**Kick-off: tracked inspection robot with arm**

We are a young company selling to plant operators and rescue teams, who still send people into damaged buildings to look first. They need a radio-driven tracked robot with an arm that goes in, shows a picture and moves or fetches small objects. The first units must reach users soon, and we expect to change details after they report back. We plan 40 a year. It is a premium product: reliability counts before price, but we can't fund many tools.

**It must**
- climb and descend stairs with 180 mm risers and 280 mm treads, and drive at 0.4 m/s on the level
- pass a 600 mm doorway and, with the arm lowered, a 750 mm high opening
- turn on the spot in a 900 mm corridor with the arm raised
- have 50 mm of clearance under the hull
- lift 2 kg at full reach, also on a 15° side slope
- pick up objects up to 80 mm wide from the floor, 200 mm ahead of the robot's foremost point
- look all round from at least 450 mm above the floor, also while the arm works, and light what it sees
- work hard for 45 minutes on a charge
- weigh at most 36 kg, so that two people can carry it
- work outdoors from -20 to +45 °C, to IP54
- carry its radio without an antenna that can snag
- hold its posture when power fails
- have an emergency stop on the robot that one failed contact can't defeat, and that leaves the picture on

**Making it**

Our own shop mills, turns, prints, welds and assembles. Around us are suppliers for castings, forgings, mouldings, rubber, sheet metal, extrusions, gears, springs, coating and circuit boards.

## Design

## What stairs and corridors ask

The stair's nosings are √(180² + 280²) = 333 mm apart on a slope of 32.7°. To stay on two nosings at all times, the robot needs 2 × 333 = 666 mm of support. The 900 mm corridor wants the opposite: a short robot.

At the 36 kg limit, the slope pulls with 36 × 9.81 × sin 32.7° = 191 N, or 95 N a track.

| Choice | Alternative | Why it loses |
|---|---|---|
| Short tracks with four tracked flippers | One long track a side | 666 mm of flat run plus two raised ends is about 850 mm long. Over tracks 456 mm wide its diagonal is 965 mm, too much for the corridor. |
| Flippers in pairs, front and rear | Four separate drives | Two more worm drives; their motors alone add 1.2 kg, and straight stairs don't need them. |
| Strain wave gears in the arm | Worm wheels as at the flippers | That worm reaches 42 + 14 = 56 mm from the axis; the joint's ball has a radius of 38 mm. |
| Camera on a mast | Camera on the forearm | It loses the overview whenever the arm works. |

The track axles are 400 mm apart and each flipper is 225 mm long. Laid on the ground, the flippers give about 828 mm of support. Upright, they leave a turning circle of 2 × √(281² + 272²) = 782 mm.

## A track motor beside a shaft

The flipper shaft runs through the middle of each track axle, so the track motor can't sit there. It stands beside it in the hull and drives the rear sprocket through gears of 36 and 54 teeth. A ball bearing in the hull wall takes the pinion's side load.

Climbing needs 95 N × 0.071 m = 6.8 N m a track before friction; the drive is rated at 7.5 and peaks at 20. One turn a second feeds 448 mm of track.

The flipper wheel is dogged to the sprocket. Its 21 teeth also feed 448 mm a turn, so the two tracks don't fight each other.

Four road wheels a side carry the weight on a bogie beam. A lever pushes the beam down to tension the track, then screws clamp it. There is no spring, so packed grit can overtighten the track. Axles and cord must be checked for that pull, or the lever sprung, before release.

Acetal hubs shrink in frost. The sprocket's journal is therefore 39.8 mm instead of 40.

## Flippers that lift, hold and survive a fall

Half of 36 kg at 225 mm asks 40 N m of a pair; the whole weight asks 79 N m for a moment. The motor gives 0.19 N m × 33 × 30 = 188 N m before losses and about a third after them: 60 rated, 80 at peak, which is still to be measured.

The single-start worm resists back-driving. A shaken worm can creep, so the motor also has a spring brake.

In a fall, a cone clutch slips at 85 N m. If one flipper takes all of that, its two keys carry 85 / (2 × 0.010) = 4.3 kN each. The 20 mm cross shaft has a 13 mm core between opposite keyseats; that core alone would see 16 × 85,000 / (π × 13³) = 197 MPa in shear, below 7075's yield of about 290; fatigue at the keyseats is still to be worked out.

## Two kilograms at arm's length

From the shoulder it is 265 mm to the elbow and 608 mm to the middle of the jaws. I allow 1.6 kg for the upper arm, 0.8 for the forearm and 0.7 for the gripper.

| Axis | Worst need, N m | Rated, N m |
|---|---|---|
| Shoulder | 2 × 9.81 × 0.61 = 12, plus 9 for the arm: 21 | 26 |
| Elbow | 6.7 for the load, plus 2.7: 9.4 | 12 |
| Yaw, 15° side slope; its axis is 57 mm behind the shoulder, and arm and load weigh 50 N | (21 + 50 × 0.057) × sin 15° = 6.2 | 10 |
| Wrist, load held 100 mm off centre | 2.0 | 3 |

Shoulder and elbow each have a size 17 strain wave gear, 100:1, with its own crossed roller bearing, behind a 20:1 worm stage. It bears 27 N m mean and 37 at peak. Both motors have spring brakes. Yaw uses the flippers' worm drive with its clutch set to 30 N m and a crossed roller bearing on top.

Tipping needs care. Load and arm pull about 26 N m forward over the front road wheel, while the other 29 kg hold 29 × 9.81 × 0.112 = 32 N m if their centre is mid-length. So full-reach lifts are made with the front flippers on the floor, which moves the tipping line 300 mm forward. Unless they are down, the controller keeps the middle of the jaws within 400 mm of the shoulder, which stands 96 mm ahead of that wheel. The load then pulls 2 × 9.81 × 0.50 = 10 N m and the arm at most 10. That leaves 12 N m, of which 5° of slope take about half; on steeper ground the arm works only with the flippers down. Swung downhill on 15°, arm and load tip with about 17 N m; the rest holds 29 × 9.81 × (0.228 cos 15° - 0.3 sin 15°) = 41, even with its centre 300 mm up.

In the gripper, a lead screw pulls a nut that works two parallelograms. At 550 N on the nut each jaw presses with about 50 N when nearly shut and more when open. Holding 2 kg at a friction of 0.3 takes 33 N. The 8 × 1.5 thread locks itself.

## Eye, radio and cables

The camera tilts about an axis 572 mm up and pans without end over a slip ring. The radio stands under the hood, which is ASA because metal would shield it.

The arm's cables rise through the hollow yaw shaft. Those for wrist and gripper pass both hollow joint gears, and the gripper's crosses a slip ring. A stop lug limits yaw, so a slipping clutch can't wind them up.

## Energy and stopping

The track and flipper motors are rated at 2 × 100 + 2 × 90 = 380 W together. For 0.75 h that is 285 Wh; the pack holds 25.9 V × 15 Ah = 388 Wh, which leaves about 100 Wh for losses and electronics.

Each of the stop button's two contacts feeds one of two contactors in series. Either one cuts tracks, flippers and arm, while computer and camera stay on.

## Forty a year: few tools, much milling

Only the hood and the two kinds of track get forming tools. The rest can change between batches.

| Pieces | Material | Process and what it asks |
|---|---|---|
| Hull pan, tray | 5052 | laser-cut, folded |
| Hull sides, deck | 6061 | milled, with cutter radii in the pockets; the sides are welded to the pan, then bored in line |
| Hatch | 7075, 2.5 mm | laser-cut; it is also the skid plate |
| Hood | ASA | vacuum-formed, 1° draft |
| Tracks | rubber CR, aramid cord | pressed and cured |
| Sprockets, road and tip wheels | acetal | turned, milled |
| Flipper wheels | PA6 | milled |
| Flipper arms, bogie beams, palm, links, fingers | 7075 | milled |
| Stub axles, cross shafts, wrist spindle | 7075 | turned |
| Gears, worms | 42CrMo4 | turned; gears hobbed, worm threads cut on the lathe |
| Upper arm, gear cases, camera case | 6061 | milled; the arm's two gear seats bored in one set-up |
| Lead screw, tip axles | stainless 303 | turned |
| Cable tubes | PA12 | laser-sintered |

Motors, strain wave gears, bronze worm wheels, bearings, encoders, slip rings, battery and computer are bought.

## Building and opening it

Weld, bore and coat the hull. Fit the track motors and flipper drives, then cross shafts, stub axles and final drives. Each main track slides on with its two sprockets; bogie, side frame and flippers follow. The deck is built on the bench with the yaw drive and mast, and closes the hull. Tray, hood, arm and head follow, and the battery goes in last.

The arm lifts off at three screws under its lid; the hood can then be unscrewed and slid up the mast. The battery charges in place and comes out through the belly. Changing a main track means taking off that side's flippers, side frame and bogie, but the final drive stays shut in its grease.

## Against the brief

| Target | Verdict |
|---|---|
| Stairs | met for the slope's pull; track friction and grip on the nosings to be tested. Balance isn't shown: the lowest nosing may be only 828 / 2 - 333 = 81 mm downhill of the middle, enough for a centre of mass 81 / tan 32.7° = 126 mm up. Its place must be worked out, with the arm kept uphill |
| 0.4 m/s | met, 0.45 |
| 600 mm doorway | met, 544 |
| 750 mm opening | met, 666 at the worst camera tilt |
| 900 mm corridor | met, 782 |
| 50 mm clearance | met, 56 under the hatch's screw heads |
| 2 kg at full reach, 15° slope | met, with the front flippers down |
| 80 mm objects, 200 mm ahead | met: jaws open 89 mm, and reach the floor about 240 mm ahead of level flippers |
| Camera at 450 mm | height met, 530 looking 45° down; a lamp turns with it. All-round view missed: the raised arm hides a strip of the view ahead. May the driver swing the arm aside to see it? |
| 45 minutes | not shown: the 100 Wh left must cover motor losses, arm and electronics, so a hard run's draw must be worked out; missed in frost: at -20 °C the pack gives about 70 %, or 272 Wh, and the motors take 285. It is kept and charged in a heated room or vehicle until it goes out, and is still to be tested in frost; short for such a robot, and a larger pack would add mass, but is needed (the motors alone ask 285 / 0.7 = 407 Wh) unless the buyer accepts warm storage |
| 36 kg | met: about 32 kg, by a sum of the pieces at rough densities; with handles only ahead of the middle the rear would need a hand too, so a second pair stands on the rear deck. The gripper can swing over it, past 120° of yaw or with the arm thrown back, so over the hood and these bars the controller keeps the whole arm 292 mm up, 3 above the hood's lamps and 48 above the bars |
| -20 to +45 °C | missed at the top: under lasting heavy load an arm drive board may overheat, though a thermal pad of 50 × 28 mm passes its heat to the shoulder lid at about 1.4 K a watt; such work needs pauses unless a test at 45 °C shows otherwise; if it fails, the board needs cooler drivers or a larger pad |
| IP54 | to be tested; the pan spindle's flange has no seal of its own, so it is set on flange sealant |
| Snag-free radio, emergency stop | met: antennas are built in, and either of two contactors cuts the drives; radio range is to be tested, as the aluminium top plate covers part of the radio |
| Holding posture | met for tracks, flippers, shoulder, elbow and grip, provided the supplier confirms the brakes' torque; yaw has only its worm, and wrist and camera only their gears' friction: to be tested |
| Premium cost | not costed |

Two smaller weaknesses remain. The head servos' lasting torque is probably only 0.15 to 0.2 N m; pan and tilt are rated at 0.15, and the head needs about 0.1. And some pan gear pairs may need their mesh set by hand. The servos' maker must confirm the torque, and the mesh needs a tolerance sum.

## Next

The model that follows has no cure for the hidden strip, nor for the pack's loss in frost.

1. Program the reach limit, the arm's stop above hood and rear handles, and one that keeps the thrown-back forearm off the mast; release waits for all three.
2. Test the drive board at 45 °C, the pan seal, the warm pack in frost, grip on stairs and holding posture; release waits for these too.
3. Get the buyer's answer on warm storage and on the hidden strip; release waits for both, as the all-round view and 45 minutes in frost are musts.
4. Work out the balance on stairs, a hard run's draw, the pull of a track packed with grit and the fatigue at the keyseats; measure the flippers' torque and the radio's range; have the torque of brakes and head servos confirmed. Release waits for all of these.

design.py (build123d, millimetres) builds the pieces and their assembly, and ends with product, the parts list, where each made piece names the folder of its shop programs. Part 1 of 5:

FILE: design.py
"""Tracked inspection robot: two tracks, four flippers, an arm with a gripper and a camera mast. The tray is at -x."""
from contextlib import contextmanager
from functools import cache, partial
from math import acos, asin, atan, atan2, cos, degrees, hypot, pi, radians, sin, sqrt, tan

from build123d import *


# Hull and deck
HULL_X, HULL_Y, HULL_CORNER, SIDE_T = 274, 154, 8, 10
HULL_IN = HULL_Y - SIDE_T
BELLY, KNEE, RIM = 62, 90, 160
PAN_T, PAN_BEND, RAIL = 2, 3, 10
PAN_Y, SIDE_SKIN = HULL_IN + 2, 1.6  # the pan lies in a rebate of each side
GASKET_T, GASKET_GAP, SEAL_T, SEAL_GAP = 1.5, 1, 1, 0.8  # closed-cell foam and flat rubber: free, as drawn, and fitted
DECK_FOOT, DECK_EAVE, DECK_Z, DECK_T = RIM + GASKET_GAP, 163, 193, 2
DECK_FRONT, DECK_REAR, DECK_Y, DECK_PAD, DECK_SEAT, DECK_SPRING = -238, 226, 110, 186, 163.5, 167.5
SIDE_SCREW_X, SIDE_SCREW_Y, SIDE_THREAD = (-252, -165, -55, 55, 165, 252), HULL_Y - SIDE_T / 2, 8
RAIL_X, RAIL_SCREW_Y = HULL_X - PAN_T - RAIL / 2, (-30, 30)
DECK_SCREWS = [(x, s * SIDE_SCREW_Y) for x in SIDE_SCREW_X for s in (-1, 1)] + [(s * RAIL_X, y) for y in RAIL_SCREW_Y for s in (-1, 1)]
DECK_ROOM, DECK_SLOPE = (261, 143), atan2(DECK_Z - DECK_EAVE, HULL_X - DECK_REAR)
CEILING_REAR = DECK_ROOM[0] - (DECK_Z - DECK_T - DECK_SPRING) / tan(DECK_SLOPE)  # the rear slope has an even wall, for the stop button's nut
STOP_AT, STOP_HOLE = (238, 55), 22.5  # on the rear slope, inside the hull's outline
STOP_WALL = (HULL_X - DECK_ROOM[0]) * sin(DECK_SLOPE) - (DECK_SPRING - DECK_EAVE) * cos(DECK_SLOPE)
DECK_SLOT = (-42, 8, 104, 14)  # cable way: x, y, length, width
PAYLOAD_SCREWS, PAYLOAD_PINS = [(203, s * 96) for s in (-1, 1)], [(-243, s * 46) for s in (-1, 1)]
DECK_THREAD = (4.8, 1.6)  # depth of the deck's blind threads, and the pitches drilled beyond it for a bottoming tap
HATCH_X, HATCH_OPENING, HATCH_LAP, BATTERY_X = -10, (220, 144), 16, 14  # the battery passes with its plug in
BATTERY, STRAP_T, STRAP_W, STRAP_FOOT, STRAP_SCREW_Y = (160, 90, 74), 1.5, 60, 22, 60
HATCH_T, BATTERY_GAP, BATTERY_PAD, BATTERY_PAD_Y = 2.5, 7, (120, 12, 10), 34  # the hatch is the skid plate: a 3 g landing on a stone bends it 3 mm, short of the pack
TRAY_DEPTH, TRAY_Y, TRAY_Z, TRAY_CHIN, TRAY_T, TRAY_EAR = 55, 90, (114, 176), 10, 1.5, 15
TRAY_SCREWS, TRAY_FLANGE_Z = [(y, 103) for y in (-60, 0, 60)], 96
PANEL_Z, PANEL_PLAY, PANEL = 126, 0.3, {"Main switch": (-60, 22), "Charge socket": (55, 16), "Vent": (100, 12)}  # y, hole
HANDLE_X, HANDLE_SPAN, HANDLE_Y, HANDLE_SEAT, HANDLE_RISE, HANDLE_D, HANDLE_BEND, HANDLE_THREAD = (-227, 85), 130, 137, 170, 68, 12, 20, 14
LAMP_X, LAMP_Y, LAMP_RISE, LAMP_FLAT, LAMP_FOOT_AT = -277, 91, 27, 13, 60
LAMP_D, LAMP_BARREL, LAMP_L, LAMP_GLASS, LAMP_LED_AT, LAMP_WAY = 50, 30, 74, 43, 42, 64
LAMP_SCREWS, LAMP_FOOT_SCREWS = (-9, 9), (18, 28)

# Hood
HOOD_X, HOOD_SPAN, HOOD_R, HOOD_DRAFT, HOOD_T, HOOD_FLANGE = -15, 250, 87, 1, 2.2, 97
HOOD_EAVE, HOOD_Z, HOOD_TOP_R, HOOD_SCREW_R, HOOD_HOLE, HOOD_ROOT = 273, 284, 69, 92.5, 4.8, 2
HOOD_GASKET_T, HOOD_GAP, YAW_GASKET_T = 3, 1.8, 10
SONAR_Z, SONAR_D, SONAR_X, SONAR_PAIR = 261, 16, (-125, 95), 20
PLATE_X, PLATE_SIZE, PLATE_T, SOCKET_Y, SOCKET_D, SOCKET_SCREWS = 44, (66, 136), 2, (-48, 48), 16, 19
SOCKET_FLANGE, SOCKET_THREAD = (25, 6.5), 5.5  # side and thickness; its threads are blind
PILOT_LAMPS, PILOT_LAMP_D = [(54, y) for y in (-20, 0, 20)], 6

# Electrics: x, y, and the pitch of four screws
ON_FLOOR = {"Motor controller": [(-20, -116, 76, 36), (-20, 116, 76, 36)], "Fuse block": [(-160, 60, 30, 56)], "Contactor": [(-162, 118, 56, 36)], "Fuse holder": [(-160, -10, 16, 56)]}
ON_DECK = {"Controller board": (-54, -42, 82, 56), "Drive board": (4, 46, 64, 36), "Computer": (43, -42, 76, 50), "Radio": (84, 46, 62, 38)}
BOARD_T, BOARD_EDGE, SPACER_H, STANDOFF_H = 1.6, 4, 10, 8
ARM_BOARD_X, BOARD_GAP, ARM_PLUG_X, ARM_PLUG = 73, 35, 73, (22, 16, 13)
PLUGS = {"Controller board": {"supply": (-30, 25), "left lamp": (-19.5, 27), "right lamp": (-12.3, 27), "stop": (-3.1, 27), "body bus": (7, 27), "mast": (18.3, 27), "arm bus": (30, 27),
                              "computer": (39, 8), "sonar": (-20, -27), "pilot lamps": (20, -27), "contactors": (-1, -27.5)},
         "Drive board": {"in": (30, -7.1), "out": (30, 7.1), "motor A": (-13.5, 17), "motor B": (13.5, 17), "sensor": (-22.6, -17.5), "microphone": (-11.2, -17.5)}}

# Running gear. In these pieces z is the distance from the robot's middle plane.
AXLE_X, AXLE_Z = 200, 114
TRACK_Y, TRACK_W, TRACK_T, TRACK_LUGS, TRACK_CLEATS = 195, 66, 5.5, 28, 30
TRACK_WING = 2.5  # no wheel runs on the edge next to the hull, so it is thinner
CORD_DEPTH, CORD_T, CORD_COVER = 1.3, 0.8, 1.5  # the cord's depth under the inner face of each track: there lugs and teeth have the same pitch
NOSE_W, NOSE_LEAD = 1.2, 4  # ribs of the tracks' moulds, over which the cord is stretched
CLEAT, LUG = (24, 12, 16), (21, 10, 16)  # foot, top, height
LUG_W, LANE_W, LUG_ROWS = 10, 18, {-1: 0.25, 1: 0.75}  # a row of lugs on each side of the wheels' lane, half a pitch apart
SPROCKET_R, SPROCKET_TEETH, SPROCKET_Y, SPROCKET_HUB, SPROCKET_HOLLOW, SPROCKET_WEB = 70, 10, (180, 229), 50, 102, 3
SPOKES, SPOKE_W, WHEEL_SCREW_R, INSERT = 5, 10, 34, (5, 8)  # each spoke ends in a brass insert M4
GEAR_DOG, WHEEL_DOG, WHEEL_HUB = (8, 7), 6, (58, 66)  # width and length of the ring gear's dogs; length, bore and outside of the flipper wheel's
TEETH_Y = (TRACK_Y - 18, TRACK_Y + 18)
ROAD_X, ROAD_R, ROAD_W, SPACER_T = (-112, -50, 50, 112), 27, LANE_W - 2, 3
ROAD_Z = CLEAT[2] + TRACK_T + ROAD_R
BOGIE_Y, TOWER_X, TOWER_TOP, BOGIE_TRAVEL = (180, 186), 33, 124, (18, 18)  # up and down: 5 mm less and 11 mm more of track
AXLE_D, AXLE_SHOULDER, WHEEL_BORE, WHEEL_BEARING_W, WASHER_T = 10, 13.5, 21.94, 6, 3.2  # for bearings 6900
STUB_D, STUB_END, STUB_SEAT, STUB_FLANGE, STUB_FLANGE_D, STUB_SCREW_R, STUB_RING = 40, 239, HULL_Y - 0.5, 158, 74, 30, 149
STUB_SHOULDER, STUB_CLIP, HUB_SEAT, SLEEVE_L = 161.7, 233.4, STUB_D + 4, 16  # 0.7 of end float
SLEEVE_RIB, SLEEVE_RIB_W = 42, 3  # bore and width of the shoulder behind the sprocket's plain sleeve
SPROCKET_JOURNAL, DOG_LEAD = STUB_D - 0.2, 0.5  # 40 b9, as the acetal hub closes its bushes in frost; the lead-in that finds the ring gear's dogs
SHAFT_D, SHAFT_END, SHAFT_THREAD, BUSH_D, BUSH_Y = 20, 260.5, 14, 23, (192, 224)
ARM_HUB_D, ARM_HUB_Y, HUB_KEY, KEY_W, KEY_DEPTH = 32, 226, (243.5, 32), 6, (3.5, 2.8)  # middle and length of the keys; DIN 6885 depths in shaft and hub
FINAL_M, FINAL_TEETH, FINAL_Y, FINAL_W, PINION_W, FINAL_WEB, FINAL_DIP = 1.5, (54, 36), 164, 6, 7, 2.5, 9
FINAL_A = FINAL_M * sum(FINAL_TEETH) / 2
TRACK_MOTOR_R, PINION_Y, PINION_SCREW_Y, PINION_KEY = 17.5, 156.2, 160, (163, 14)
GUARD_ROOF, GUARD_WALL, GUARD_FOOT, GEAR_SEAL, GEAR_GLAND = 172, 1.5, 3.5, (50, 58, 4), (44.4, 4)  # the lip seal on the ring gear's hub, and the room of the O-ring in it
GUARD_SCREWS, GUARD_PINS, GUARD_PIN_HOLE = [(46, -35), (46, 35), (-50, 0), (104, 0)], [(37, -36), (37, 36)], 3.1
PINION_BEARING_Y, PINION_SEAT, MOTOR_SEAL = 149.7, 21.99, (10, 17, 3)
TRACK_SHAFT = 9.98  # 10 f7: it slides into its bearing, so that no press force goes through the gearhead
FRAME_X, FRAME_Z, FRAME_Y, FRAME_POSTS = 136, (62, 153), (207, 215), [(-22, 91), (22, 91)]
TENSION_AT, TENSION_END, TENSION_HEX, TENSION_SOCKET, TENSION_BORE, FRAME_BEVEL = (88, 110), 232, 14, (10.1, 10), 42, 1.5
GUIDE_SCREW_X, GUIDE_FOOT = (-120, -40, 40, 120), 3
BRACKET_Y, BRACKET_SEAT, BRACKET_W, BRACKET_SCREWS, BRACKET_STOPS, STOP_D = (229, 232.5), 227.5, 38, [(-10, 144), (10, 144)], [(-10, 118), (10, 118)], 15
GUARD_ROLLER_Z, GUARD_ROLLER_Y = 227, 217

# Flippers
FLIPPER_L, FLIPPER_DIP, FLIPPER_R, TIP_R, ROLLER_R, ROLLER_X = 225, 17.5, SPROCKET_R, 33.5, 22, 102  # wheel and sprocket turn as one, and both feed 448 mm of track a turn
BELT_Y, BELT_W, BELT_T, BELT_LUGS, BELT_PHASE, BELT_CLEATS, FLIPPER_TEETH = 253, 36, 4, 37, 0.9, 21, 21
BELT_CLEAT, BELT_LUG, BELT_LUG_W, SIPES, SIPE = (13, 7, 7), (12, 6, 10), 14, (-9, 0, 9), (2, 3.5)
LUG_GROOVE, FIN_T = (3, 8.5), 2.2  # width and depth; the flipper wheel's fin runs in it
FLIPPER_FACE, FLIPPER_PLATE, BLADE_Y, BLADE_INSET, FLIPPER_BEVEL = 271, 263, (253, 256), 15, 1.5
IDLER_SEAT = BELT_LUG_W / 2 + SPACER_T
IDLER_END = IDLER_SEAT + WHEEL_BEARING_W
TIP_PAD, TIP_TRAVEL, JACK_Y = (FLIPPER_L - 18, FLIPPER_L + 13, 9), (4, 5), 249.5  # the tip axle slides in and out in a fork
SLIDE_AT, SLIDE_L, SLIDE_W, SLIDE_T, SLIDE_WEB, SLIDE_SCREWS = 128, 124, 12, 4, 3, [(-40, -4.2), (40, -4.2)]
FLIPPER_TAPER = asin((FLIPPER_R - TIP_R) / FLIPPER_L)
ROLLER_OFF = (FLIPPER_R - ROLLER_R - ROLLER_X * sin(FLIPPER_TAPER)) / cos(FLIPPER_TAPER)

# Worm drive of flippers and yaw, z along the output shaft
WORM_M, WORM_D, WORM_L, WHEEL_TEETH, WHEEL_W, WHEEL_Z = 2, 24, 30, 30, 16, 22
WORM_A = (WORM_D + WORM_M * WHEEL_TEETH) / 2
BOX_L, BOX_BORE, BOX_FLOOR, BOX_EAR, BOX_FOOT_R = 76, 68, 6, 7, 29
BOX_EARS = [(-40, 12), (40, 12), (-25, -34), (25, -34)]
BARREL, BARREL_X, BARREL_SCREWS, WORM_BEARING_X, WORM_JOURNAL = 40, 28.5, (33, 26), (23, 30), 17.01
ADAPTER_T, CAP_T, SHIM_T, WORM_MOTOR_R, WORM_SOCKET, ENCODER_R, ENCODER_T = 8, 4, 0.5, 14, 14, 19, 8
MAGNET_HUB, MAGNET_D, MAGNET_Z, ENCODER_GAP, ENCODER_FLOAT = 26, 30, (-5.5, -2.5), 0.5, 1  # the encoder's rotor runs free of its case, and floats with the shaft
CLUTCH_D, CLUTCH_JOURNAL, CLUTCH_FLATS, CLUTCH_Z, CLUTCH_KEY = 30, 36, 30.3, (7.7, 46), (27, 36)
CONE_D, CONE_ANGLE, SPRING_Z, SPRING_H = 45, 10, 35, {"Clutch spring": 2.4, "Yaw clutch spring": 3.8}

# Yaw and shoulder housing, about the yaw axis
YAW_X, YAW_DISC, YAW_BEARING_Z, YAW_INNER_R, YAW_OUTER_R = -151, 84, (274, 286), 14, 28.5
YAW_FLANGE, YAW_PILOT, YAW_SCREW_R, YAW_PAD, YAW_WAY = 62, 2.5, 26.5, 297, 36  # the shaft's flange, and the housing's floor over it
YAW_SWING, YAW_OVERRUN, YAW_STOP_R, YAW_STOP_AT = 150, 4, 38.5, 165  # past the controller's range, a screw's head under the housing meets a lug on the seat
YAW_RIM, YAW_LUG = YAW_BEARING_Z[1] - 0.5, (5, 3.5)  # the top of the seat; width and height of its lug
TURRET_X, TURRET_Y, TURRET_Z, TURRET_WALL, TURRET_FLOOR, TURRET_WELL, LID_TOP, LID_SEAT = (-91, 125), 33, (290, 349), 2.5, 295, 292.5, 357, 351
LID_SCREWS = [(-85.5, 0), (119.5, 0)] + [(x, y) for x in (-22, 44) for y in (-27.5, 27.5)]
SHOULDER_X, SHOULDER_Z, PORT_D, TURRET_PAD = -57, 331, 29, 25
MICROPHONE_AT, MICROPHONE_D, RAIL_HOLES = (4, 331), 11, [(x, z) for x in (-24, 34) for z in (329, 343)]

# Arm: x along each link, z along its joint's axis
UPPER_L, UPPER_RISE, FORE_DIP = 265, 53.5, 46
BALL_R, BALL_Z, BALL_FLAT, BEAM_Z, BEAM_FLOOR, BEAM_ROOF = 38, 60, 34, (42, 82), 45, 80
BEAM = [(23, 27), (30, -23), (123, -37), (244, -25), (244, 21)]
BEAM_SCREWS, BEAM_GROOVES = [(44, 19), (86, -23), (182, 15.5), (160, -25)], (54, 16, 8)
CREASE_POSTS = [(29, -20), (243, -27)]  # they back the cover's wall where the beam runs into each ball
BALL_SCREW_R, BALL_SCREWS, BALL_LOCKS, BALL_LOCK_Z = 34.3, (-65, 0, 65), (-40, 20, 45, 85), 54
WAVE_OUT, WAVE_CASE, WAVE_OUT_R, WAVE_CASE_R, WAVE_FLANGE = (32, 32), (62, 50), 10.5, 28, 48
WAVE_PILOT, WAVE_BACK_R, WAVE_INPUT, DOG = (26, 1.5), 20.5, (19.1, 58.4), (3, 3)  # recess and threads in its back; the ends of its hollow shaft, and their slots
FINE_M, FINE_D, FINE_L, FINE_TEETH, FINE_W, FINE_SEAT = 1, 10, 14, 20, 6, 14  # the worm stage before each strain wave gear
FINE_A, FINE_JOURNALS = (FINE_D + FINE_M * FINE_TEETH) / 2, (4.01, 6.01)
SHOULDER_WHEEL_Z, ELBOW_WHEEL_Z, ELBOW_MOTOR_SLANT, HUB_D, HUB_BORE, CABLE_TUBE = 9.5, 68, 8, 12, 10, (9.3, 7.6)
GEAR_CASE_R, GEAR_CASE_T, GEAR_ROOM, GEAR_CAP_Z, GEAR_CAP_R, HUB_BEARINGS, FINE_BEARINGS = 17, 8, 24, 10, 14.5, (-8, 5), (-13.5, 20.5)
ANVIL_WAY = 7  # here an anvil backs the far bearing's inner ring while the worm is pressed in; that sealed bearing closes the hole
FOOT_T, FOOT_Z, FOOT_SCREWS, FOOT_PINS = 4, 13.5, (-6, 8), (-12, 16)  # of the shoulder's gear case
MOUNT_AT, MOUNT_T, MOUNT_SCREWS, SMALL_MOTOR_R, TANG = 24, 7, (16.5, 24.5), 8.5, 2
KNUCKLE_R, KNUCKLE_NECK, KNUCKLE_FLAT, KNUCKLE_BORE, KNUCKLE_SPLIT, KNUCKLE_SCREWS = 24, 36, 20, 29, 14, (18.4, 8.4)
NECK_LOCK, DOME_NOTCH = (120, 25), (145, -17)  # angle and height of the set screw in the knuckle's neck, and of the hole by which its dome is levered off
OVAL_R, OVAL_WALL, COLLAR_R, SPIGOT_L, OVAL_SCREW_Y = 17, 2, 22, 10, 12
SPUR_M, SPUR_TEETH, SPUR_W, SPUR_L, SPUR_NOSE, PAN_HUB = 0.8, (29, 26), 5, 10.5, 0.5, 12  # wrist and pan
SPUR_A = SPUR_M * sum(SPUR_TEETH) / 2
CASE_X, REAR_COLLAR, FRONT_COLLAR, OVAL_SCREW_X = (23, 27), (48, 68), (161, 171), (44.8, 72, 157)
WRIST_MOTOR_X, WRIST_D, WRIST_END, SPINDLE_D, SLIP_D = 46, 32, 223, 15, 12.5
KEEL_SCREW_X, KEEL_SINK = (53, 63), 3.6  # two screws draw the rear collar down into its 30 mm socket
WRIST_ENCODER_X, WRIST_ENCODER_R, WRIST_ENCODER_T, ROTOR_SCREW, ROTOR_DIMPLE = 142, 12.2, 6, -8.8, 0.6
SPINDLE_NECK, NECK_SEAT, NECK_X, GRIP_POCKET_X, DRIVE_SLEEVE = 25, 37.03, 148.5, 152.5, (9.5, 5)  # a bearing 6805 is pressed on the neck, round the grip motor, and bonded in its seat
CHEVRONS, GREASE_X, GREASE_Y = (80, 15, 5), 35, 11
THIN_SEAT, BONDED_SEAT, SMALL_BORE, WRIST_SHAFT = 23.99, 24.03, 4.02, 6  # for bearings 6802 and for motor shafts
WAY_R, WAY_ANGLES, WAY_W = 14.5, (-57.5, 57.5), 3.2  # the cables of the wrist's motor and encoder pass the gears
WAY_TUBE = (2.5, 20)  # bore and length of the tubes that keep them off the teeth
WRIST_BUSH, WRIST_MOTOR_SCREWS, WRIST_FLAT = (8, 6), 3, 9.5  # seat and length of the bush behind the wrist's pinion; the flat on the motor's shaft ends before it

# Gripper
PALM_X, PALM_W, PALM_T, PALM_SLOT, PALM_WINDOWS = (231, 273), 46, 15, 243, [(252, w) for w in (-27, 0, 27)]
PALM_SCREWS = [(y, z) for y in (-5.7, 5.7) for z in (-12.2, 12.2)]
PIVOT_X, PIVOT_W, LINK_GAP, LINK_L, LINK_W, LINK_T, LINK_ANGLE = 265, 16, 23.5, 41, 12, 9, 18
TAIL_L, TAIL_SQUARE, NUT_T, JAW, FINGER_L = 9, 22, 5.5, 6.5, 81
LINK_ROOT, BAR_T, FINGER_T = 13, 6, 12
LEAD_D, LEAD_PITCH, LEAD_X, LEAD_CLIP_X = 8, 1.5, (250, 278), PALM_X[0] + 5.5

# Mast and head, about the pan axis
MAST_AT, MAST_D, MAST_WALL, MAST_Z, MAST_FOOT_R, MAST_PIN_Z = (127, -21), 40, 1.5, (197, 455), 28, 220
MAST_COLLAR_D, MAST_COLLAR_Z, MAST_SCREW_R, PAN_BEARING_Z = 57, (449, 455, 461), 24, (462.5, 482.5)
NECK_Z, FORK_Z, FORK_X, CHEEK_Y, CHEEK_COVER, TILT_Z = 485, (492, 522), 25, (24, 35), 41, 572
NECK_SCREWS, NECK_SCREW_Z = [(x, y) for x in (-20.5, 20.5) for y in (-8, 18)], 506
COVER_BEVEL, COVER_LOW, COVER_HIGH = 2.5, [(x, z) for x in (-21, 21) for z in (498, 515)], [(-19, 532), (19, 532), (-19, 569), (19, 569), (0, 591)]
SERVO, SERVO_SCREWS, SERVO_Z = (23, 12, 20.5), [(13, -3), (13, 3)], 498
SPLINE_D, SPLINE_BORE = 4.05, 4.07  # over the teeth of a servo's spline; a bore that slides on it
SPLINE_TEETH, SPLINE_GAP, SPLINE_PILOT = 20, (0.5, 0.05, 0.22), 3.7  # mouth, floor and depth between its teeth; the hole for the broach
CAMERA_X, CAMERA_Y, CAMERA_Z, CAMERA_LID, CAMERA_ROOM, CAMERA_FLOOR = (-59, 43), 23, (-24, 22), 28, 17, -20
CAMERA_SCREWS, BLOCK_SCREWS, HEAD_LAMP_X = [(x, y) for x in (-53, 38) for y in (-18.5, 18.5)], [(-44, 0), (-22, 0)], -49

PITCH = {2: 0.4, 2.5: 0.45, 3: 0.5, 4: 0.7, 5: 0.8, 6: 1, 8: 1.25}
CLEAR = {2: 2.4, 2.5: 2.9, 3: 3.4, 4: 4.5, 5: 5.5, 6: 6.6, 8: 9}
HEAD = {2: 3.8, 2.5: 4.5, 3: 5.5, 4: 7, 5: 8.5, 6: 10, 8: 13}
KEY = {2: 1.5, 2.5: 2, 3: 2.5, 4: 3, 5: 4, 6: 5, 8: 6}
CLINCH_HOLE, STANDOFF_HOLE = 5.4, 4.2
BEARINGS = {"6900": (10, 13.8, 22, 6), "6202": (15, 21.4, 35, 11), "6802": (15, 17.9, 24, 5), "71903": (17, 21.2, 30, 7), "688": (8, 10.6, 16, 5), "608": (8, 12.5, 22, 7),
            "6805": (25, 28.4, 37, 7), "6701": (12, 14.2, 18, 4), "686": (6, 8.2, 13, 5), "684": (4, 5.6, 9, 4)}
X, Y, Z = Vector(1, 0, 0), Vector(0, 1, 0), Vector(0, 0, 1)
CUT, KEEP = Mode.SUBTRACT, Mode.INTERSECT


# ---------------------------------------------------------------- sketches and features
def polar(r, angle, at=(0, 0)):
    return at[0] + r * cos(radians(angle)), at[1] + r * sin(radians(angle))


def around(r, count, start=0, at=(0, 0)):
    return [polar(r, start + 360 * k / count, at) for k in range(count)]


def corners(x, y, length, width):
    return [(x + i * length / 2, y + j * width / 2) for i in (-1, 1) for j in (-1, 1)]


def at_x(x, points):
    return [(x, u, v) for u, v in points]


def at_y(y, points):
    return [(u, y, v) for u, v in points]


def at_z(z, points):
    return [(u, v, z) for u, v in points]


def outline(points, r=0):
    """A polygon with all corners rounded to r."""
    if sum(a[0] * b[1] - a[1] * b[0] for a, b in zip(points, [*points[1:], points[0]])) < 0:
        points = points[::-1]
    with BuildSketch(mode=Mode.PRIVATE) as s:
        Polygon(*points, align=None)
        if r:
            fillet(s.vertices(), r)
    return s.sketch


def oblong(u0, u1, v0, v1, r=0):
    return outline([(u0, v0), (u1, v0), (u1, v1), (u0, v1)], r)


def discs(d, points=((0, 0),)):
    with BuildSketch(mode=Mode.PRIVATE) as s:
        with Locations(*points):
            Circle(d / 2)
    return s.sketch


def slots(width, *ends):
    with BuildSketch(mode=Mode.PRIVATE) as s:
        for a, b in ends:
            with Locations(((a[0] + b[0]) / 2, (a[1] + b[1]) / 2)):
                SlotCenterToCenter(hypot(b[0] - a[0], b[1] - a[1]), width, rotation=degrees(atan2(b[1] - a[1], b[0] - a[0])))
    return s.sketch


def merged(plus, minus=()):
    with BuildSketch(mode=Mode.PRIVATE) as s:
        add(list(plus))
        for shape in minus:
            add(shape, mode=CUT)
    return s.sketch


def blend(r, plus, minus=()):
    """Merged sketches with the corners that a cutter leaves round: a pocket's (r > 0), or the inner ones of what stands (r < 0)."""
    face = merged(plus, minus).faces().sort_by(SortBy.AREA)[-1]
    prism = Solid.extrude(face, Z)
    inside = lambda e: sum(face.is_inside((*polar(0.05, a, tuple(e.center())), 0)) for a in range(1, 360, 5)) - 36
    sharp = [e for e in prism.edges().filter_by(Axis.Z) if inside(e) * r < -abs(r)]
    return Sketch([prism.fillet(abs(r), sharp).faces().sort_by(Axis.Z)[-1].translate(-Z) if sharp else face])


def wrapped(circles, grow=0):
    """What a taut band encloses round circles (x, y, r), listed anticlockwise."""
    pairs = list(zip(circles, [*circles[1:], circles[0]]))
    normal = [degrees(atan2(b[1] - a[1], b[0] - a[0]) - acos((a[2] - b[2]) / hypot(b[0] - a[0], b[1] - a[1]))) for a, b in pairs]
    with BuildSketch(mode=Mode.PRIVATE) as s:
        with BuildLine():
            for k, (a, b) in enumerate(pairs):
                CenterArc(a[:2], a[2] + grow, normal[k - 1], (normal[k] - normal[k - 1]) % 360)
                Line(polar(a[2] + grow, normal[k], a), polar(b[2] + grow, normal[k], b))
        make_face()
    return s.sketch


def tooth(place, way, foot, top, height, root=1.5):
    """A trapezoid that stands on place and points along way; its root reaches into what carries it."""
    place, way = Vector(place), Vector(way)
    across, under = Vector(-way.Y, way.X), foot + (foot - top) * root / height
    return outline([tuple(place + way * h + across * w / 2)[:2] for h, w in ((-root, -under), (height, -top), (height, top), (-root, under))])


def teeth_along(shape, count, size, outward, phase=0, start=0):
    """Teeth evenly spaced on the shape's rim; their feet stand start off it."""
    rim, middle, out = shape.face().outer_wire(), shape.face().center(), []
    for k in range(count):
        place, along = rim @ ((k + phase) / count), rim % ((k + phase) / count)
        way = Vector(along.Y, -along.X)
        way *= outward if way.dot(place - middle) > 0 else -outward
        out.append(tooth(place + way * start, way, *size))
    return out


def gear_outline(module, teeth, turn=0):
    """Involute teeth of 20 degrees with a backlash of 0.08 modules, the first on +x."""
    pitch_r = module * teeth / 2
    base, tip, root = pitch_r * cos(radians(20)), pitch_r + module, pitch_r - 1.25 * module
    involute = lambda r: tan(acos(min(base / r, 1))) - acos(min(base / r, 1))
    half = lambda r: degrees((pi / 2 - 0.08) / teeth + involute(pitch_r) - involute(r))
    start = max(base, root)
    with BuildSketch(mode=Mode.PRIVATE) as s:
        with BuildLine():
            for k in range(teeth):
                a = turn + 360 * k / teeth
                for side in (-1, 1):
                    ThreePointArc(*[polar(r, a + side * half(r)) for r in (start, (start + tip) / 2, tip)])
                    if start > root:
                        Line(polar(root, a + side * half(start)), polar(start, a + side * half(start)))
                Line(polar(tip, a - half(tip)), polar(tip, a + half(tip)))
                Line(polar(root, a + half(start)), polar(root, a + 360 / teeth - half(start)))
        make_face()
    return s.sketch


def laid(sketch, level, axis=Z):
    """The sketch across an axis: (x, y) across Z, (x, z) across Y, (y, z) across X."""
    plane = Plane.XY.offset(level) if axis == Z else Plane.XZ.offset(-level) if axis == Y else Plane.YZ.offset(level)
    return sketch.moved(plane.location)


def pad(sketch, start, end, axis=Z, mode=Mode.ADD):
    extrude(laid(sketch, min(start, end), axis), abs(end - start), dir=axis, mode=mode)


def pocket(sketch, start, end, axis=Z):
    pad(sketch, start, end, axis, CUT)


def taper(low, z0, high, z1, axis=Z, mode=Mode.ADD):
    loft([laid(low, z0, axis).face(), laid(high, z1, axis).face()], ruled=True, mode=mode)


def eased(profile, edge=0.4):
    """A profile of (diameter, place along the axis), with a lead-in on each square outer corner."""
    points = [Vector(d / 2, z) for d, z in profile]
    hand = sum(a.cross(b).Z for a, b in zip(points, [*points[1:], points[0]]))
    broken = []
    for before, p, after in zip([points[-1], *points], points, [*points[1:], points[0]]):
        a, b = p - before, after - p
        square = edge and p.X > 0 and abs(a.dot(b)) < 1e-6 and a.cross(b).Z * hand > 0 and min(a.length, b.length) > 2.2 * edge
        broken += [p - a.normalized() * edge, p + b.normalized() * edge] if square else [p]
    return [(2 * p.X, p.Y) for p in broken]


def turned(profile, edge=0.4, axis=Z):
    plane = Plane.XZ if axis == Z else Plane((0, 0, 0), x_dir=Y, z_dir=-Z)
    revolve(outline([(d / 2, z) for d, z in eased(profile, edge)]).moved(plane.location).faces(), Axis((0, 0, 0), axis))


def stepped(start, steps, bore=0):
    """A profile from steps (diameter, where it ends); bore is one diameter, or steps likewise."""
    def side(rows):
        return [p for (d, z), z0 in zip(rows, [start, *[z for _, z in rows]]) for p in ((d, z0), (d, z))]
    return side(steps) + side(bore if isinstance(bore, list) else [(bore, steps[-1][1])])[::-1]


def sink(points, way, profile, mode=CUT):
    """A round feature at each point: profile is (diameter, depth along way)."""
    rim = Wire.make_polygon([(0, 0, profile[0][1]), *[(d / 2, 0, z) for d, z in profile], *([(0, 0, profile[-1][1])] if profile[-1][0] else [])])
    tool = Solid.revolve(Face(rim), 360, Axis.Z)
    with Locations(*[Plane(p, z_dir=way) for p in points]):
        add(tool, mode=mode)


def boss(points, way, d, length):
    sink(points, way, [(d, 0), (d, length)], Mode.ADD)


def drill(points, way, d, depth):
    sink(points, way, [(d, 0), (d, depth)])


def seat(points, way, d, depth, lead=0.4):
    sink(points, way, [(d + 2 * lead, 0), (d, lead), (d, depth)])


def tap(points, way, m, depth, run_out=3):
    """A blind thread; the tap drill goes run_out pitches further."""
    core, end = round(m - PITCH[m], 2), depth + run_out * PITCH[m]
    sink(points, way, [(m, 0), (m, depth), (core, depth), (core, end), (0, end + core / 2 * tan(radians(20)))])


def counterbore(points, way, m, head, depth):
    sink(points, way, [(HEAD[m] + 0.5, 0), (HEAD[m] + 0.5, head), (CLEAR[m], head), (CLEAR[m], depth)])


def countersink(points, way, m, depth):
    sink(points, way, [(2.24 * m, 0), (CLEAR[m], (2.24 * m - CLEAR[m]) / 2), (CLEAR[m], depth)])


def worm_groove(module, d):
    """Root radius, and the groove's width there."""
    return d / 2 - 1.25 * module, (pi / 2 + 0.08 - 2.5 * tan(radians(20))) * module


def worm_thread(module, d, length):
    """Cuts a right-handed single start along z; the groove crosses +x at z = 0."""
    lead, (root, width), depth = pi * module, worm_groove(module, d), 2.4 * module
    wide = width + 2 * depth * tan(radians(20))
    section = Face(Wire.make_polygon([(root, 0, -width / 2), (root + depth, 0, -wide / 2), (root + depth, 0, wide / 2), (root, 0, width / 2)]))
    groove = Solid.sweep(section, Wire([Edge.make_helix(lead, lead, d / 2)]), is_frenet=True)
    turns = int(length / 2 / lead + 1.5)
    for k in range(-turns, turns):
        add(groove.moved(Pos(0, 0, k * lead)), mode=CUT, clean=False)


def throat_section(module, teeth, worm_d, z):
    """A worm wheel's section at z off its middle. There the worm's thread stands further off and is steeper, and the teeth follow it."""
    pitch_r, worm_r = module * teeth / 2, worm_d / 2
    off = lambda depth: pitch_r + worm_r - sqrt((worm_r + depth * module) ** 2 - z ** 2)
    tip, root = min(off(-1), pitch_r + 1.5 * module), off(1.25)
    wrap = atan(z / (pitch_r + worm_r - (tip + off(1)) / 2))
    flank = atan(tan(radians(20)) * cos(wrap))
    base, play = pitch_r * cos(flank), 0.08 + 0.3 * abs(z) / worm_r
    involute = lambda r: tan(acos(min(base / r, 1))) - acos(min(base / r, 1))
    half = lambda r: degrees((pi / 2 - play + 2 * (off(0) - pitch_r) / module * tan(flank)) / teeth + involute(pitch_r) - involute(r))
    with BuildSketch(mode=Mode.PRIVATE) as s:
        with BuildLine():
            for k in range(teeth):
                a = (degrees(wrap) + 360 * k) / teeth
                for side in (-1, 1):
                    ThreePointArc(*[polar(r, a + side * half(r)) for r in (root, (root + tip) / 2, tip)])
                Line(polar(tip, a - half(tip)), polar(tip, a + half(tip)))
                Line(polar(root, a + half(root)), polar(root, a + 360 / teeth - half(root)))
        make_face()
    return s.sketch


def worm_wheel_teeth(module, teeth, worm_d, width):
    """Throated teeth, which wrap the worm and touch it along lines; the first is on +x."""
    loft([laid(throat_section(module, teeth, worm_d, k * width / 4), k * width / 4).face() for k in range(-2, 3)], ruled=True)


# ---------------------------------------------------------------- hull
def folded(points, t, r):
    """The section of a sheet whose outside follows points and that lies to their left, with bends of inside radius r."""
    p = [Vector(q) for q in points]
    ways = [(b - a).normalized() for a, b in zip(p, p[1:])]
    left = [Vector(-w.Y, w.X) for w in ways]
    inner = [q + (a + b) * (t / (1 + a.dot(b))) for q, a, b in zip(p, [left[0], *left], [*left, left[-1]])]
    with BuildSketch(mode=Mode.PRIVATE) as s:
        add(outline([(q.X, q.Y) for q in p + inner[::-1]]))
        for k in range(1, len(p) - 1):
            for q, radius in zip((p[k], inner[k]), (r + t, r) if ways[k - 1].cross(ways[k]).Z > 0 else (r, r + t)):
                fillet(s.vertices().sort_by_distance(q)[0], radius)
    return s.sketch


CHIN_X = HULL_X - (KNEE - BELLY)
HULL_LINE = [(-HULL_X, RIM), (-HULL_X, KNEE), (-CHIN_X, BELLY), (CHIN_X, BELLY), (HULL_X, KNEE), (HULL_X, RIM)]
HATCH_SCREWS = [(HATCH_X + x, s * (HATCH_OPENING[1] + HATCH_LAP) / 2) for x in (-102, -34, 34, 102) for s in (-1, 1)] + [(HATCH_X + s * (HATCH_OPENING[0] + HATCH_LAP) / 2, 0) for s in (-1, 1)]
FLOOR_STANDOFFS = [p for units in ON_FLOOR.values() for unit in units for p in corners(*unit)]
STRAP_SCREWS = corners(BATTERY_X, 0, STRAP_W - 24, 2 * STRAP_SCREW_Y)
HOOD_ENDS = [(HOOD_X - HOOD_SPAN / 2, 0), (HOOD_X + HOOD_SPAN / 2, 0)]
HOOD_SCREWS = [(HOOD_X + k * HOOD_SPAN / 2, s * HOOD_SCREW_R) for k in (-1, 0, 1) for s in (-1, 1)] + [(HOOD_X + s * (HOOD_SPAN / 2 + HOOD_SCREW_R), 0) for s in (-1, 1)]
HANDLE_FEET = [(x + k * HANDLE_SPAN, s * HANDLE_Y) for x in HANDLE_X for k in (0, 1) for s in (-1, 1)]
DECK_SPACERS = [q for unit in ON_DECK.values() for q in corners(*unit)]
DECK_LAMPS = [(LAMP_X + LAMP_FOOT_AT, s * LAMP_Y) for s in (-1, 1)]


def hatch_outline(lap):
    length, width = HATCH_OPENING
    return oblong(HATCH_X - length / 2 - lap, HATCH_X + length / 2 + lap, -width / 2 - lap, width / 2 + lap, 6 + lap)


def make_hull_pan():
    with BuildPart() as p:
        pad(folded(HULL_LINE, PAN_T, PAN_BEND), -PAN_Y, PAN_Y, Y)
        pocket(hatch_outline(0), BELLY, BELLY + PAN_T)
        drill(at_z(BELLY, HATCH_SCREWS), Z, CLINCH_HOLE, PAN_T)
        drill(at_z(BELLY, FLOOR_STANDOFFS), Z, STANDOFF_HOLE, PAN_T)
        drill(at_x(-HULL_X, TRAY_SCREWS), X, CLINCH_HOLE, PAN_T)
        for y, d in PANEL.values():
            drill([(HULL_X, y, PANEL_Z)], -X, d + PANEL_PLAY, PAN_T)  # 22.3: IEC 60947-5-1 panel hole
    return p.part


def final_drive(hand):
    """On a hull side: the rear axle, with x toward the track motor."""
    return Pos(hand * AXLE_X, AXLE_Z) * Rot(0, 0, 90 + hand * (90 + FINAL_DIP))


def moved(place, points):
    return [tuple((place * Pos(*q)).position)[:2] for q in points]


# Pockets in each half of a hull side, and those at the end with and without the track motor
BAY_LOW, BAY_HIGH, BAY_TOP, BAY_END = BELLY + 4, RIM - 13, RIM - 6, HULL_X - 5
SIDE_BAYS = [[(-50, BAY_LOW), (50, BAY_LOW), (50, BAY_TOP), (-50, BAY_TOP)], [(182, BAY_LOW), (218, BAY_LOW), (218, 77), (182, 77)], [(226, 141), (246, 141), (246, BAY_TOP), (226, BAY_TOP)]]
AXLE_BAYS = [[(0, BAY_LOW), (168, BAY_LOW), (168, 88), (154, 120), (154, BAY_HIGH), (0, BAY_HIGH)], [(60, 128), (154, 128), (154, BAY_TOP), (60, BAY_TOP)],
             [(232, BAY_LOW), (243, BAY_LOW), (BAY_END, 92), (BAY_END, BAY_HIGH), (248, BAY_HIGH), (248, 120), (232, 88)]]
MOTOR_BAYS = [[(0, BAY_LOW), (155, BAY_LOW), (155, 80), (124, 80), (111, 93), (80, 93), (80, 113), (110, 113), (124, 127), (143, 127), (143, BAY_HIGH), (0, BAY_HIGH)], [(60, 128), (143, 128), (143, BAY_TOP), (60, BAY_TOP)],
              [(232, BAY_LOW), (243, BAY_LOW), (BAY_END, 92), (BAY_END, 116), (240, 116), (240, 104), (232, 88)], [(248, 128), (BAY_END, 128), (BAY_END, BAY_HIGH), (248, BAY_HIGH)]]


@cache
def side_bays(motor_end):
    """A rib runs from rim to rim through each boss that carries the bogie or its tension shaft."""
    ribs = [blend(-5.2, [discs(18, [(x, y)]), oblong(x - half, x + half, BELLY, RIM)]) for (x, y), half in zip((*FRAME_POSTS, TENSION_AT), (5, 5, 2))]
    bays = merged([outline(bay, 5.2) for bay in SIDE_BAYS + (MOTOR_BAYS if motor_end else AXLE_BAYS)], ribs)
    return merged([blend(5.2, [bay]) for bay in bays.faces() if bay.center().X > -1])


def hull_side(hand):
    """hand is 1 on the left, where x points aft, and -1 on the right. The worm drive sits at -x."""
    axles = [(s * AXLE_X, AXLE_Z) for s in (-1, 1)]
    motor = moved(final_drive(hand), [(FINAL_A, 0)])
    with BuildPart() as p:
        pad(outline(HULL_LINE), HULL_IN, HULL_Y)
        fillet(p.edges().filter_by(Axis.Z).filter_by_position(Axis.Y, BELLY, KNEE), PAN_BEND + PAN_T)
        pad(oblong(-HULL_X, HULL_X, 0, HULL_Y, HULL_CORNER), 0, RIM, Y, KEEP)
        for s, turn in ((1, 0), (-1, 180)):
            pocket(side_bays(s == hand).rotate(Axis.Y, turn), HULL_IN, HULL_Y - SIDE_SKIN)
        pocket(folded(HULL_LINE, PAN_T, PAN_BEND), HULL_IN, PAN_Y)
        drill(at_z(STUB_SEAT, axles), Z, STUB_FLANGE_D + 1, SIDE_T)  # these faces and bores are cut in line once the hull is welded
        seat(at_z(STUB_SEAT, axles), -Z, STUB_D, SIDE_T, 1)
        drill(at_z(HULL_Y, [q for axle in axles for q in around(STUB_SCREW_R, 6, 30, axle)]), -Z, 5, SIDE_T)
        drill(at_z(HULL_Y, moved(Pos(*axles[0]), BOX_EARS)), -Z, 5, SIDE_T)
        drill(at_z(HULL_Y, FRAME_POSTS), -Z, 8, SIDE_T)
        seat(at_z(HULL_Y, [TENSION_AT]), -Z, 12, 7)
        seat(at_z(HULL_Y, motor), -Z, PINION_SEAT, HULL_Y - PINION_BEARING_Y)  # a bearing 6900 takes the pinion's side load
        drill(at_z(HULL_Y, motor), -Z, MOTOR_SEAL[1], SIDE_T)
        seat(at_z(HULL_IN, motor), Z, 25.1, 2.5)
        countersink(at_z(HULL_Y, moved(final_drive(hand), around(TRACK_MOTOR_R, 4, 45, (FINAL_A, 0)))), -Z, 4, SIDE_T)
        tap(at_z(HULL_Y, moved(final_drive(hand), GUARD_SCREWS)), -Z, 3, 6)
        drill(at_z(HULL_Y, moved(final_drive(hand), GUARD_PINS)), -Z, GUARD_PIN_HOLE, 5)
        tap([(x, RIM, SIDE_SCREW_Y) for x in SIDE_SCREW_X], -Y, 4, SIDE_THREAD)
    return p.part


def make_hull_side_left():
    return hull_side(1)


def make_hull_side_right():
    return hull_side(-1)


def make_hull_rail():
    with BuildPart() as p:
        Box(RAIL, 2 * HULL_IN, RAIL)
        drill([(0, y, RAIL / 2) for y in RAIL_SCREW_Y], -Z, 4, RAIL)
    return p.part


def hull_mouth(lap):
    x, y = RAIL_X - RAIL / 2 + lap, HULL_IN + lap
    return oblong(-x, x, -y, y, 3.2)


def make_deck_gasket():
    """Lies in the deck's rebate, inside the screws; the deck's rim bears on the hull."""
    with BuildPart() as p:
        pad(merged([hull_mouth(2.4)], [hull_mouth(-1.6)]), 0, GASKET_T)
    return p.part


def stop_seat():
    """The stop button's place on the deck's rear slope, with z out of it."""
    return Plane((*STOP_AT, DECK_EAVE + (HULL_X - STOP_AT[0]) * tan(DECK_SLOPE)), x_dir=Y, z_dir=(sin(DECK_SLOPE), 0, cos(DECK_SLOPE)))

def make_deck():
    (inner_x, inner_y), spring, ceiling, corner = DECK_ROOM, DECK_SPRING, DECK_Z - DECK_T, 11
    x, y, length, width = DECK_SLOT
    with BuildPart() as room:
        pad(oblong(-inner_x, inner_x, -inner_y, inner_y, corner), DECK_FOOT, spring)
        taper(oblong(-inner_x, inner_x, -inner_y, inner_y, corner), spring, oblong(DECK_FRONT + 2, CEILING_REAR, 1 - DECK_Y, DECK_Y - 1, corner), ceiling)
        rib = lambda at: oblong(at - 2, at + 2, -200, 200)
        spurs = slots(7, *[((YAW_X + 2, q[1]), q) for q in HOOD_SCREWS[:2]])
        thick = [blend(-6.5, [rib(YAW_X), oblong(-300, YAW_X, -4, 4), discs(84, [(YAW_X, 0)]), spurs]), rib(20), blend(-6.5, [rib(MAST_AT[0]), discs(66, [MAST_AT])]),
                 discs(7, HOOD_SCREWS[2:] + DECK_SPACERS + PAYLOAD_SCREWS), *[oblong(-300, -200, s * 70, s * 200, 3) for s in (-1, 1)]]
        pocket(merged(thick), DECK_PAD, DECK_Z)  # pads and ribs under lamps, arm and mast, and a boss for each thread
        pocket(slots(18, *[(q, (q[0], 1.2 * q[1])) for q in HANDLE_FEET]), DECK_FOOT, DECK_Z)
        on_boss = lambda q: any(abs(hypot(q.X - u, max(abs(v) - abs(q.Y), 0)) - 9) < 0.01 for u, v in HANDLE_FEET)
        roots = [e for e in room.edges() if on_boss(e @ 0.5) and (e @ 0.5).Z > DECK_FOOT + 1 and (abs((e % 0.5).Z) < 0.99 or abs((e @ 0.5).Y) > HANDLE_Y + 1)]
        fillet(roots, 3.2)
    with BuildPart() as p:
        pad(oblong(-HULL_X, HULL_X, -HULL_Y, HULL_Y), RIM, DECK_EAVE)
        taper(oblong(-HULL_X, HULL_X, -HULL_Y, HULL_Y), DECK_EAVE, oblong(DECK_FRONT, DECK_REAR, -DECK_Y, DECK_Y), DECK_Z)
        pad(oblong(-HULL_X, HULL_X, -HULL_Y, HULL_Y, HULL_CORNER), RIM, DECK_Z, Z, KEEP)
        pocket(hull_mouth(2.5), RIM, DECK_FOOT)
        add(room.part, mode=CUT)
        counterbore(at_z(DECK_Z, DECK_SCREWS), -Z, 4, DECK_Z - DECK_SEAT, DECK_Z - RIM)
        drill(at_z(HANDLE_SEAT, HANDLE_FEET), Z, HANDLE_D + 1, 20)
        drill(at_z(DECK_FOOT, HANDLE_FEET), Z, CLEAR[6], 20)
        drill(at_z(DECK_Z, [(YAW_X, 0)]), -Z, 47, 10)
        drill(at_z(DECK_Z, around(BOX_FOOT_R, 4, 45, (YAW_X, 0))), -Z, CLEAR[5], 10)
        drill(at_z(DECK_Z, around(MAST_FOOT_R, 4, 45, MAST_AT)), -Z, 4, 10)
        drill(at_z(DECK_Z, DECK_SPACERS), -Z, 3, 10)
        tap(at_z(DECK_Z, HOOD_SCREWS + PAYLOAD_SCREWS), -Z, 3, *DECK_THREAD)
        drill(at_z(DECK_Z, PAYLOAD_PINS), -Z, 3, 5.8)
        drill(at_z(DECK_Z, [q for lamp in DECK_LAMPS for q in corners(*lamp, *LAMP_FOOT_SCREWS)]), -Z, CLEAR[3], 10)
        drill(at_z(DECK_Z, DECK_LAMPS), -Z, 7, 10)
        pocket(slots(width, ((x - (length - width) / 2, y), (x + (length - width) / 2, y))), DECK_PAD, DECK_Z)
        drill(at_z(DECK_Z, [MAST_AT]), -Z, 20, 10)
        drill([stop_seat().offset(1).origin], -stop_seat().z_dir, STOP_HOLE, STOP_WALL + 2)  # IEC 60947-5-1 panel hole
    return p.part


def make_hatch():
    with BuildPart() as p:
        pad(hatch_outline(HATCH_LAP), 0, HATCH_T)
        drill(at_z(0, HATCH_SCREWS + STRAP_SCREWS), Z, CLEAR[4], HATCH_T)
    return p.part


def make_hatch_gasket():
    with BuildPart() as p:
        pad(hatch_outline(HATCH_LAP), 0, GASKET_T)
        pocket(hatch_outline(0), 0, GASKET_T)
        drill(at_z(0, HATCH_SCREWS), Z, 8, GASKET_T)  # for the washers that the screws clamp
    return p.part


def make_battery_pad():
    length, width, height = BATTERY_PAD
    with BuildPart() as p:
        pad(oblong(-length / 2, length / 2, -width / 2, width / 2, 2), 0, height)
    return p.part


STRAP_Y, STRAP_H = BATTERY[1] / 2 + STRAP_T, BATTERY_GAP + BATTERY[2] + STRAP_T
STRAP_LINE = [(STRAP_Y + STRAP_FOOT, STRAP_T), (STRAP_Y, STRAP_T), (STRAP_Y, STRAP_H), (-STRAP_Y, STRAP_H), (-STRAP_Y, STRAP_T), (-STRAP_Y - STRAP_FOOT, STRAP_T)]


def make_battery_strap():
    with BuildPart() as p:
        pad(folded(STRAP_LINE, STRAP_T, STRAP_T), BATTERY_X - STRAP_W / 2, BATTERY_X + STRAP_W / 2, X)
        drill(at_z(0, STRAP_SCREWS), Z, CLINCH_HOLE, STRAP_T)
    return p.part


TRAY_LINE = [(-TRAY_DEPTH, TRAY_Z[1]), (-TRAY_DEPTH, TRAY_Z[0] + TRAY_CHIN), (TRAY_CHIN - TRAY_DEPTH, TRAY_Z[0]), (-TRAY_T, TRAY_Z[0]), (-TRAY_T, TRAY_FLANGE_Z)]
TRAY_RELIEF, TRAY_FLOOR_Y = TRAY_Z[0] + TRAY_CHIN + 4, TRAY_Y - 2 * TRAY_T
TRAY_CHEEK = [(2 * TRAY_T - TRAY_DEPTH, TRAY_Z[1]), (2 * TRAY_T - TRAY_DEPTH, TRAY_Z[0] + TRAY_CHIN - 2 * TRAY_T), (TRAY_CHIN - TRAY_DEPTH, TRAY_Z[0]), (-0.3, TRAY_Z[0]), (-0.3, DECK_EAVE + 0.5), (TRAY_EAR - 2, TRAY_Z[1] - 1.5), (TRAY_EAR - 2, TRAY_Z[1])]


def make_tray():
    """x = 0 is the hull's front; floor and cheeks fold back from the front wall."""
    with BuildPart() as p:
        pad(folded(TRAY_LINE, TRAY_T, TRAY_T), -TRAY_FLOOR_Y, TRAY_FLOOR_Y, Y)
        pad(folded([(-20, TRAY_Y), (-TRAY_DEPTH, TRAY_Y), (-TRAY_DEPTH, -TRAY_Y), (-20, -TRAY_Y)], TRAY_T, TRAY_T), TRAY_RELIEF, TRAY_Z[1])
        for s in (-1, 1):
            pad(outline(TRAY_CHEEK), s * TRAY_Y, s * (TRAY_Y - TRAY_T), Y)
        drill(at_x(0, TRAY_SCREWS), -X, CLEAR[4], TRAY_T)
    return p.part


def make_handle():
    with BuildPart() as p:
        with BuildLine():
            FilletPolyline((0, 0, 0), (0, 0, HANDLE_RISE), (HANDLE_SPAN, 0, HANDLE_RISE), (HANDLE_SPAN, 0, 0), radius=HANDLE_BEND)
        with BuildSketch():
            Circle(HANDLE_D / 2)
        sweep()
        tap([(0, 0, 0), (HANDLE_SPAN, 0, 0)], Z, 6, HANDLE_THREAD)
    return p.part


def make_lamp_body():
    """Along x from the rim; the polished cone inside is the reflector."""
    with BuildPart() as p:
        turned([(LAMP_GLASS, 0), (LAMP_D, 0), (LAMP_D, 10), (LAMP_D - 2, 10), (LAMP_BARREL, 43), (LAMP_BARREL, LAMP_L), (0, LAMP_L), (0, LAMP_WAY), (8, LAMP_WAY), (8, LAMP_LED_AT), (25, LAMP_LED_AT),
                (25, LAMP_LED_AT - 3), (LAMP_GLASS - 4, 5), (LAMP_GLASS, 5)], 0.8, X)
        pocket(oblong(45, LAMP_L, -20, 20), -LAMP_FLAT, -20)
        tap([(LAMP_FOOT_AT + x, 0, -LAMP_FLAT) for x in LAMP_SCREWS], Z, 3, 5.5)
        drill([(LAMP_FOOT_AT, 0, -LAMP_FLAT)], Z, 7, LAMP_FLAT)
    return p.part


def make_lamp_foot():
    height, base = LAMP_RISE - LAMP_FLAT, 4
    with BuildPart() as p:
        pad(oblong(-14, 14, -18, 18, 2), 0, base)
        pad(oblong(-14, 14, -7, 7), base, height)
        drill(at_z(0, corners(0, 0, *LAMP_FOOT_SCREWS)), Z, 3, base)
        counterbore([(x, 0, 0) for x in LAMP_SCREWS], Z, 3, 6.5, height)
        drill([(0, 0, 0)], Z, 7, height)
    return p.part


def hood_radius(z):
    return HOOD_R - (z - DECK_Z) * tan(radians(HOOD_DRAFT))


def hood_form(wall):
    """The hood's outside, or with wall its inside."""
    with BuildPart(mode=Mode.PRIVATE) as p:
        eave, level = slots(2 * (hood_radius(HOOD_EAVE) - wall), HOOD_ENDS), HOOD_EAVE - 0.6 * wall
        taper(slots(2 * (HOOD_R - wall), HOOD_ENDS), DECK_Z, eave, level)
        taper(eave, level, slots(2 * (HOOD_TOP_R - 0.3 * wall), HOOD_ENDS), HOOD_Z - wall)
        fillet(p.edges().filter_by_position(Axis.Z, level - 0.01, level + 0.01), 2 * HOOD_T - wall)
    return p.part


def sonars():
    """Where each ultrasonic transducer meets the hood's skin, and the way it looks."""
    r, out = hood_radius(SONAR_Z), []
    for k in (-0.5, 0.5):
        out += [(Vector(x + k * SONAR_PAIR, s * r, SONAR_Z), Y * s) for x in SONAR_X for s in (-1, 1)]
        for end, angle in zip(HOOD_ENDS, (180, 0)):
            way = Vector(polar(1, angle + degrees(k * SONAR_PAIR / r)))
            out.append((Vector(*end, SONAR_Z) + way * r, way))
    return out


SOCKETS = [(PLATE_X, y) for y in SOCKET_Y]
PLATE_SCREWS = [q for socket in SOCKETS for q in corners(*socket, SOCKET_SCREWS, SOCKET_SCREWS)]


def make_hood():
    with BuildPart() as p:
        add(hood_form(0))  # walls with draft
        pad(slots(2 * HOOD_FLANGE, HOOD_ENDS), DECK_Z, DECK_Z + HOOD_T)  # a flange, whose gasket lifts the hood by HOOD_GAP
        add(hood_form(HOOD_T), mode=CUT)
        for z, r in ((DECK_Z + HOOD_T, HOOD_ROOT), (DECK_Z, HOOD_ROOT + HOOD_T)):
            fillet(p.faces().filter_by(Plane.XY).filter_by_position(Axis.Z, z - 0.01, z + 0.01)[0].inner_wires()[0].edges(), r)
        drill(at_z(DECK_Z, HOOD_SCREWS), Z, HOOD_HOLE, HOOD_T)
        for points, d in (([(YAW_X, 0)], YAW_DISC + 1), ([MAST_AT], MAST_D + 2), (SOCKETS, SOCKET_D + 1), (PLATE_SCREWS, CLEAR[3]), (PILOT_LAMPS, PILOT_LAMP_D + 1)):
            drill(at_z(HOOD_Z, points), -Z, d, HOOD_T)
        for place, way in sonars():
            drill([place + way * 2], -way, SONAR_D, 8)
    return p.part


def make_hood_gasket():
    with BuildPart() as p:
        pad(merged([slots(2 * HOOD_FLANGE - 1, HOOD_ENDS)], [slots(2 * HOOD_R, HOOD_ENDS), discs(4, HOOD_SCREWS)]), 0, HOOD_GASKET_T)
    return p.part


def make_yaw_gasket():
    with BuildPart() as p:
        pad(merged([discs(100)], [discs(YAW_DISC)]), 0, YAW_GASKET_T)
    return p.part


def make_top_plate():
    length, width = PLATE_SIZE
    with BuildPart() as p:
        pad(oblong(PLATE_X - length / 2, PLATE_X + length / 2, -width / 2, width / 2, 2), 0, PLATE_T)
        for points, d in ((SOCKETS, SOCKET_D + 0.3), (PLATE_SCREWS, CLEAR[2.5]), (PILOT_LAMPS, PILOT_LAMP_D)):
            drill(at_z(0, points), Z, d, PLATE_T)
    return p.part


# ---------------------------------------------------------------- running gear
TRACK_WHEELS = [(-AXLE_X, AXLE_Z, SPROCKET_R), (ROAD_X[0], ROAD_Z, ROAD_R), (ROAD_X[-1], ROAD_Z, ROAD_R), (AXLE_X, AXLE_Z, SPROCKET_R)]
BELT_WHEELS = [(0, 0, FLIPPER_R), (FLIPPER_L, 0, TIP_R)]


def cord_ply(wheels, start, end):
    with BuildPart(mode=Mode.PRIVATE) as p:
        pad(merged([wrapped(wheels, CORD_DEPTH + CORD_T / 2)], [wrapped(wheels, CORD_DEPTH - CORD_T / 2)]), start + CORD_COVER, end - CORD_COVER)
    return p.part


def nose_marks(wheels, lugs, phases, edge, length):
    """Cuts the grooves that the mould's noses leave, from one edge inward. The cord lies taut on the noses and stands between their ledges."""
    rim, tip, ledge = wrapped(wheels, CORD_DEPTH).face().outer_wire(), 0.05 - CORD_T / 2, CORD_T / 2 + 0.2
    section = outline([(-2, -1), (ledge, -1), (ledge, CORD_COVER + 0.05), (tip, CORD_COVER + 0.05), (tip, length - NOSE_LEAD), (-CORD_DEPTH - 0.1, length), (-2, length)])
    nose, inward, places = Solid.extrude(section.face().translate(Z * -NOSE_W / 2), Z * NOSE_W), Z * (-edge / abs(edge)), []
    for share in ((k + phase) / lugs % 1 for k in range(lugs) for phase in phases):
        out = (rim % share).cross(Z)
        out *= 1 if out.dot(rim @ share - Vector(wheels[0][:2])) > 0 else -1
        places.append(Plane(rim @ share + Z * edge, x_dir=out, z_dir=out.cross(inward)))
    with Locations(*places):
        add(nose, mode=CUT)


def make_main_track_cord():
    return cord_ply(TRACK_WHEELS, -LANE_W / 2 - LUG_W, TRACK_W / 2)


def make_flipper_track_cord():
    return cord_ply(BELT_WHEELS, -BELT_W / 2, BELT_W / 2)


def track_lugs(side):
    return merged(teeth_along(wrapped(TRACK_WHEELS, CORD_DEPTH), TRACK_LUGS, LUG, -1, LUG_ROWS[side], CORD_DEPTH))
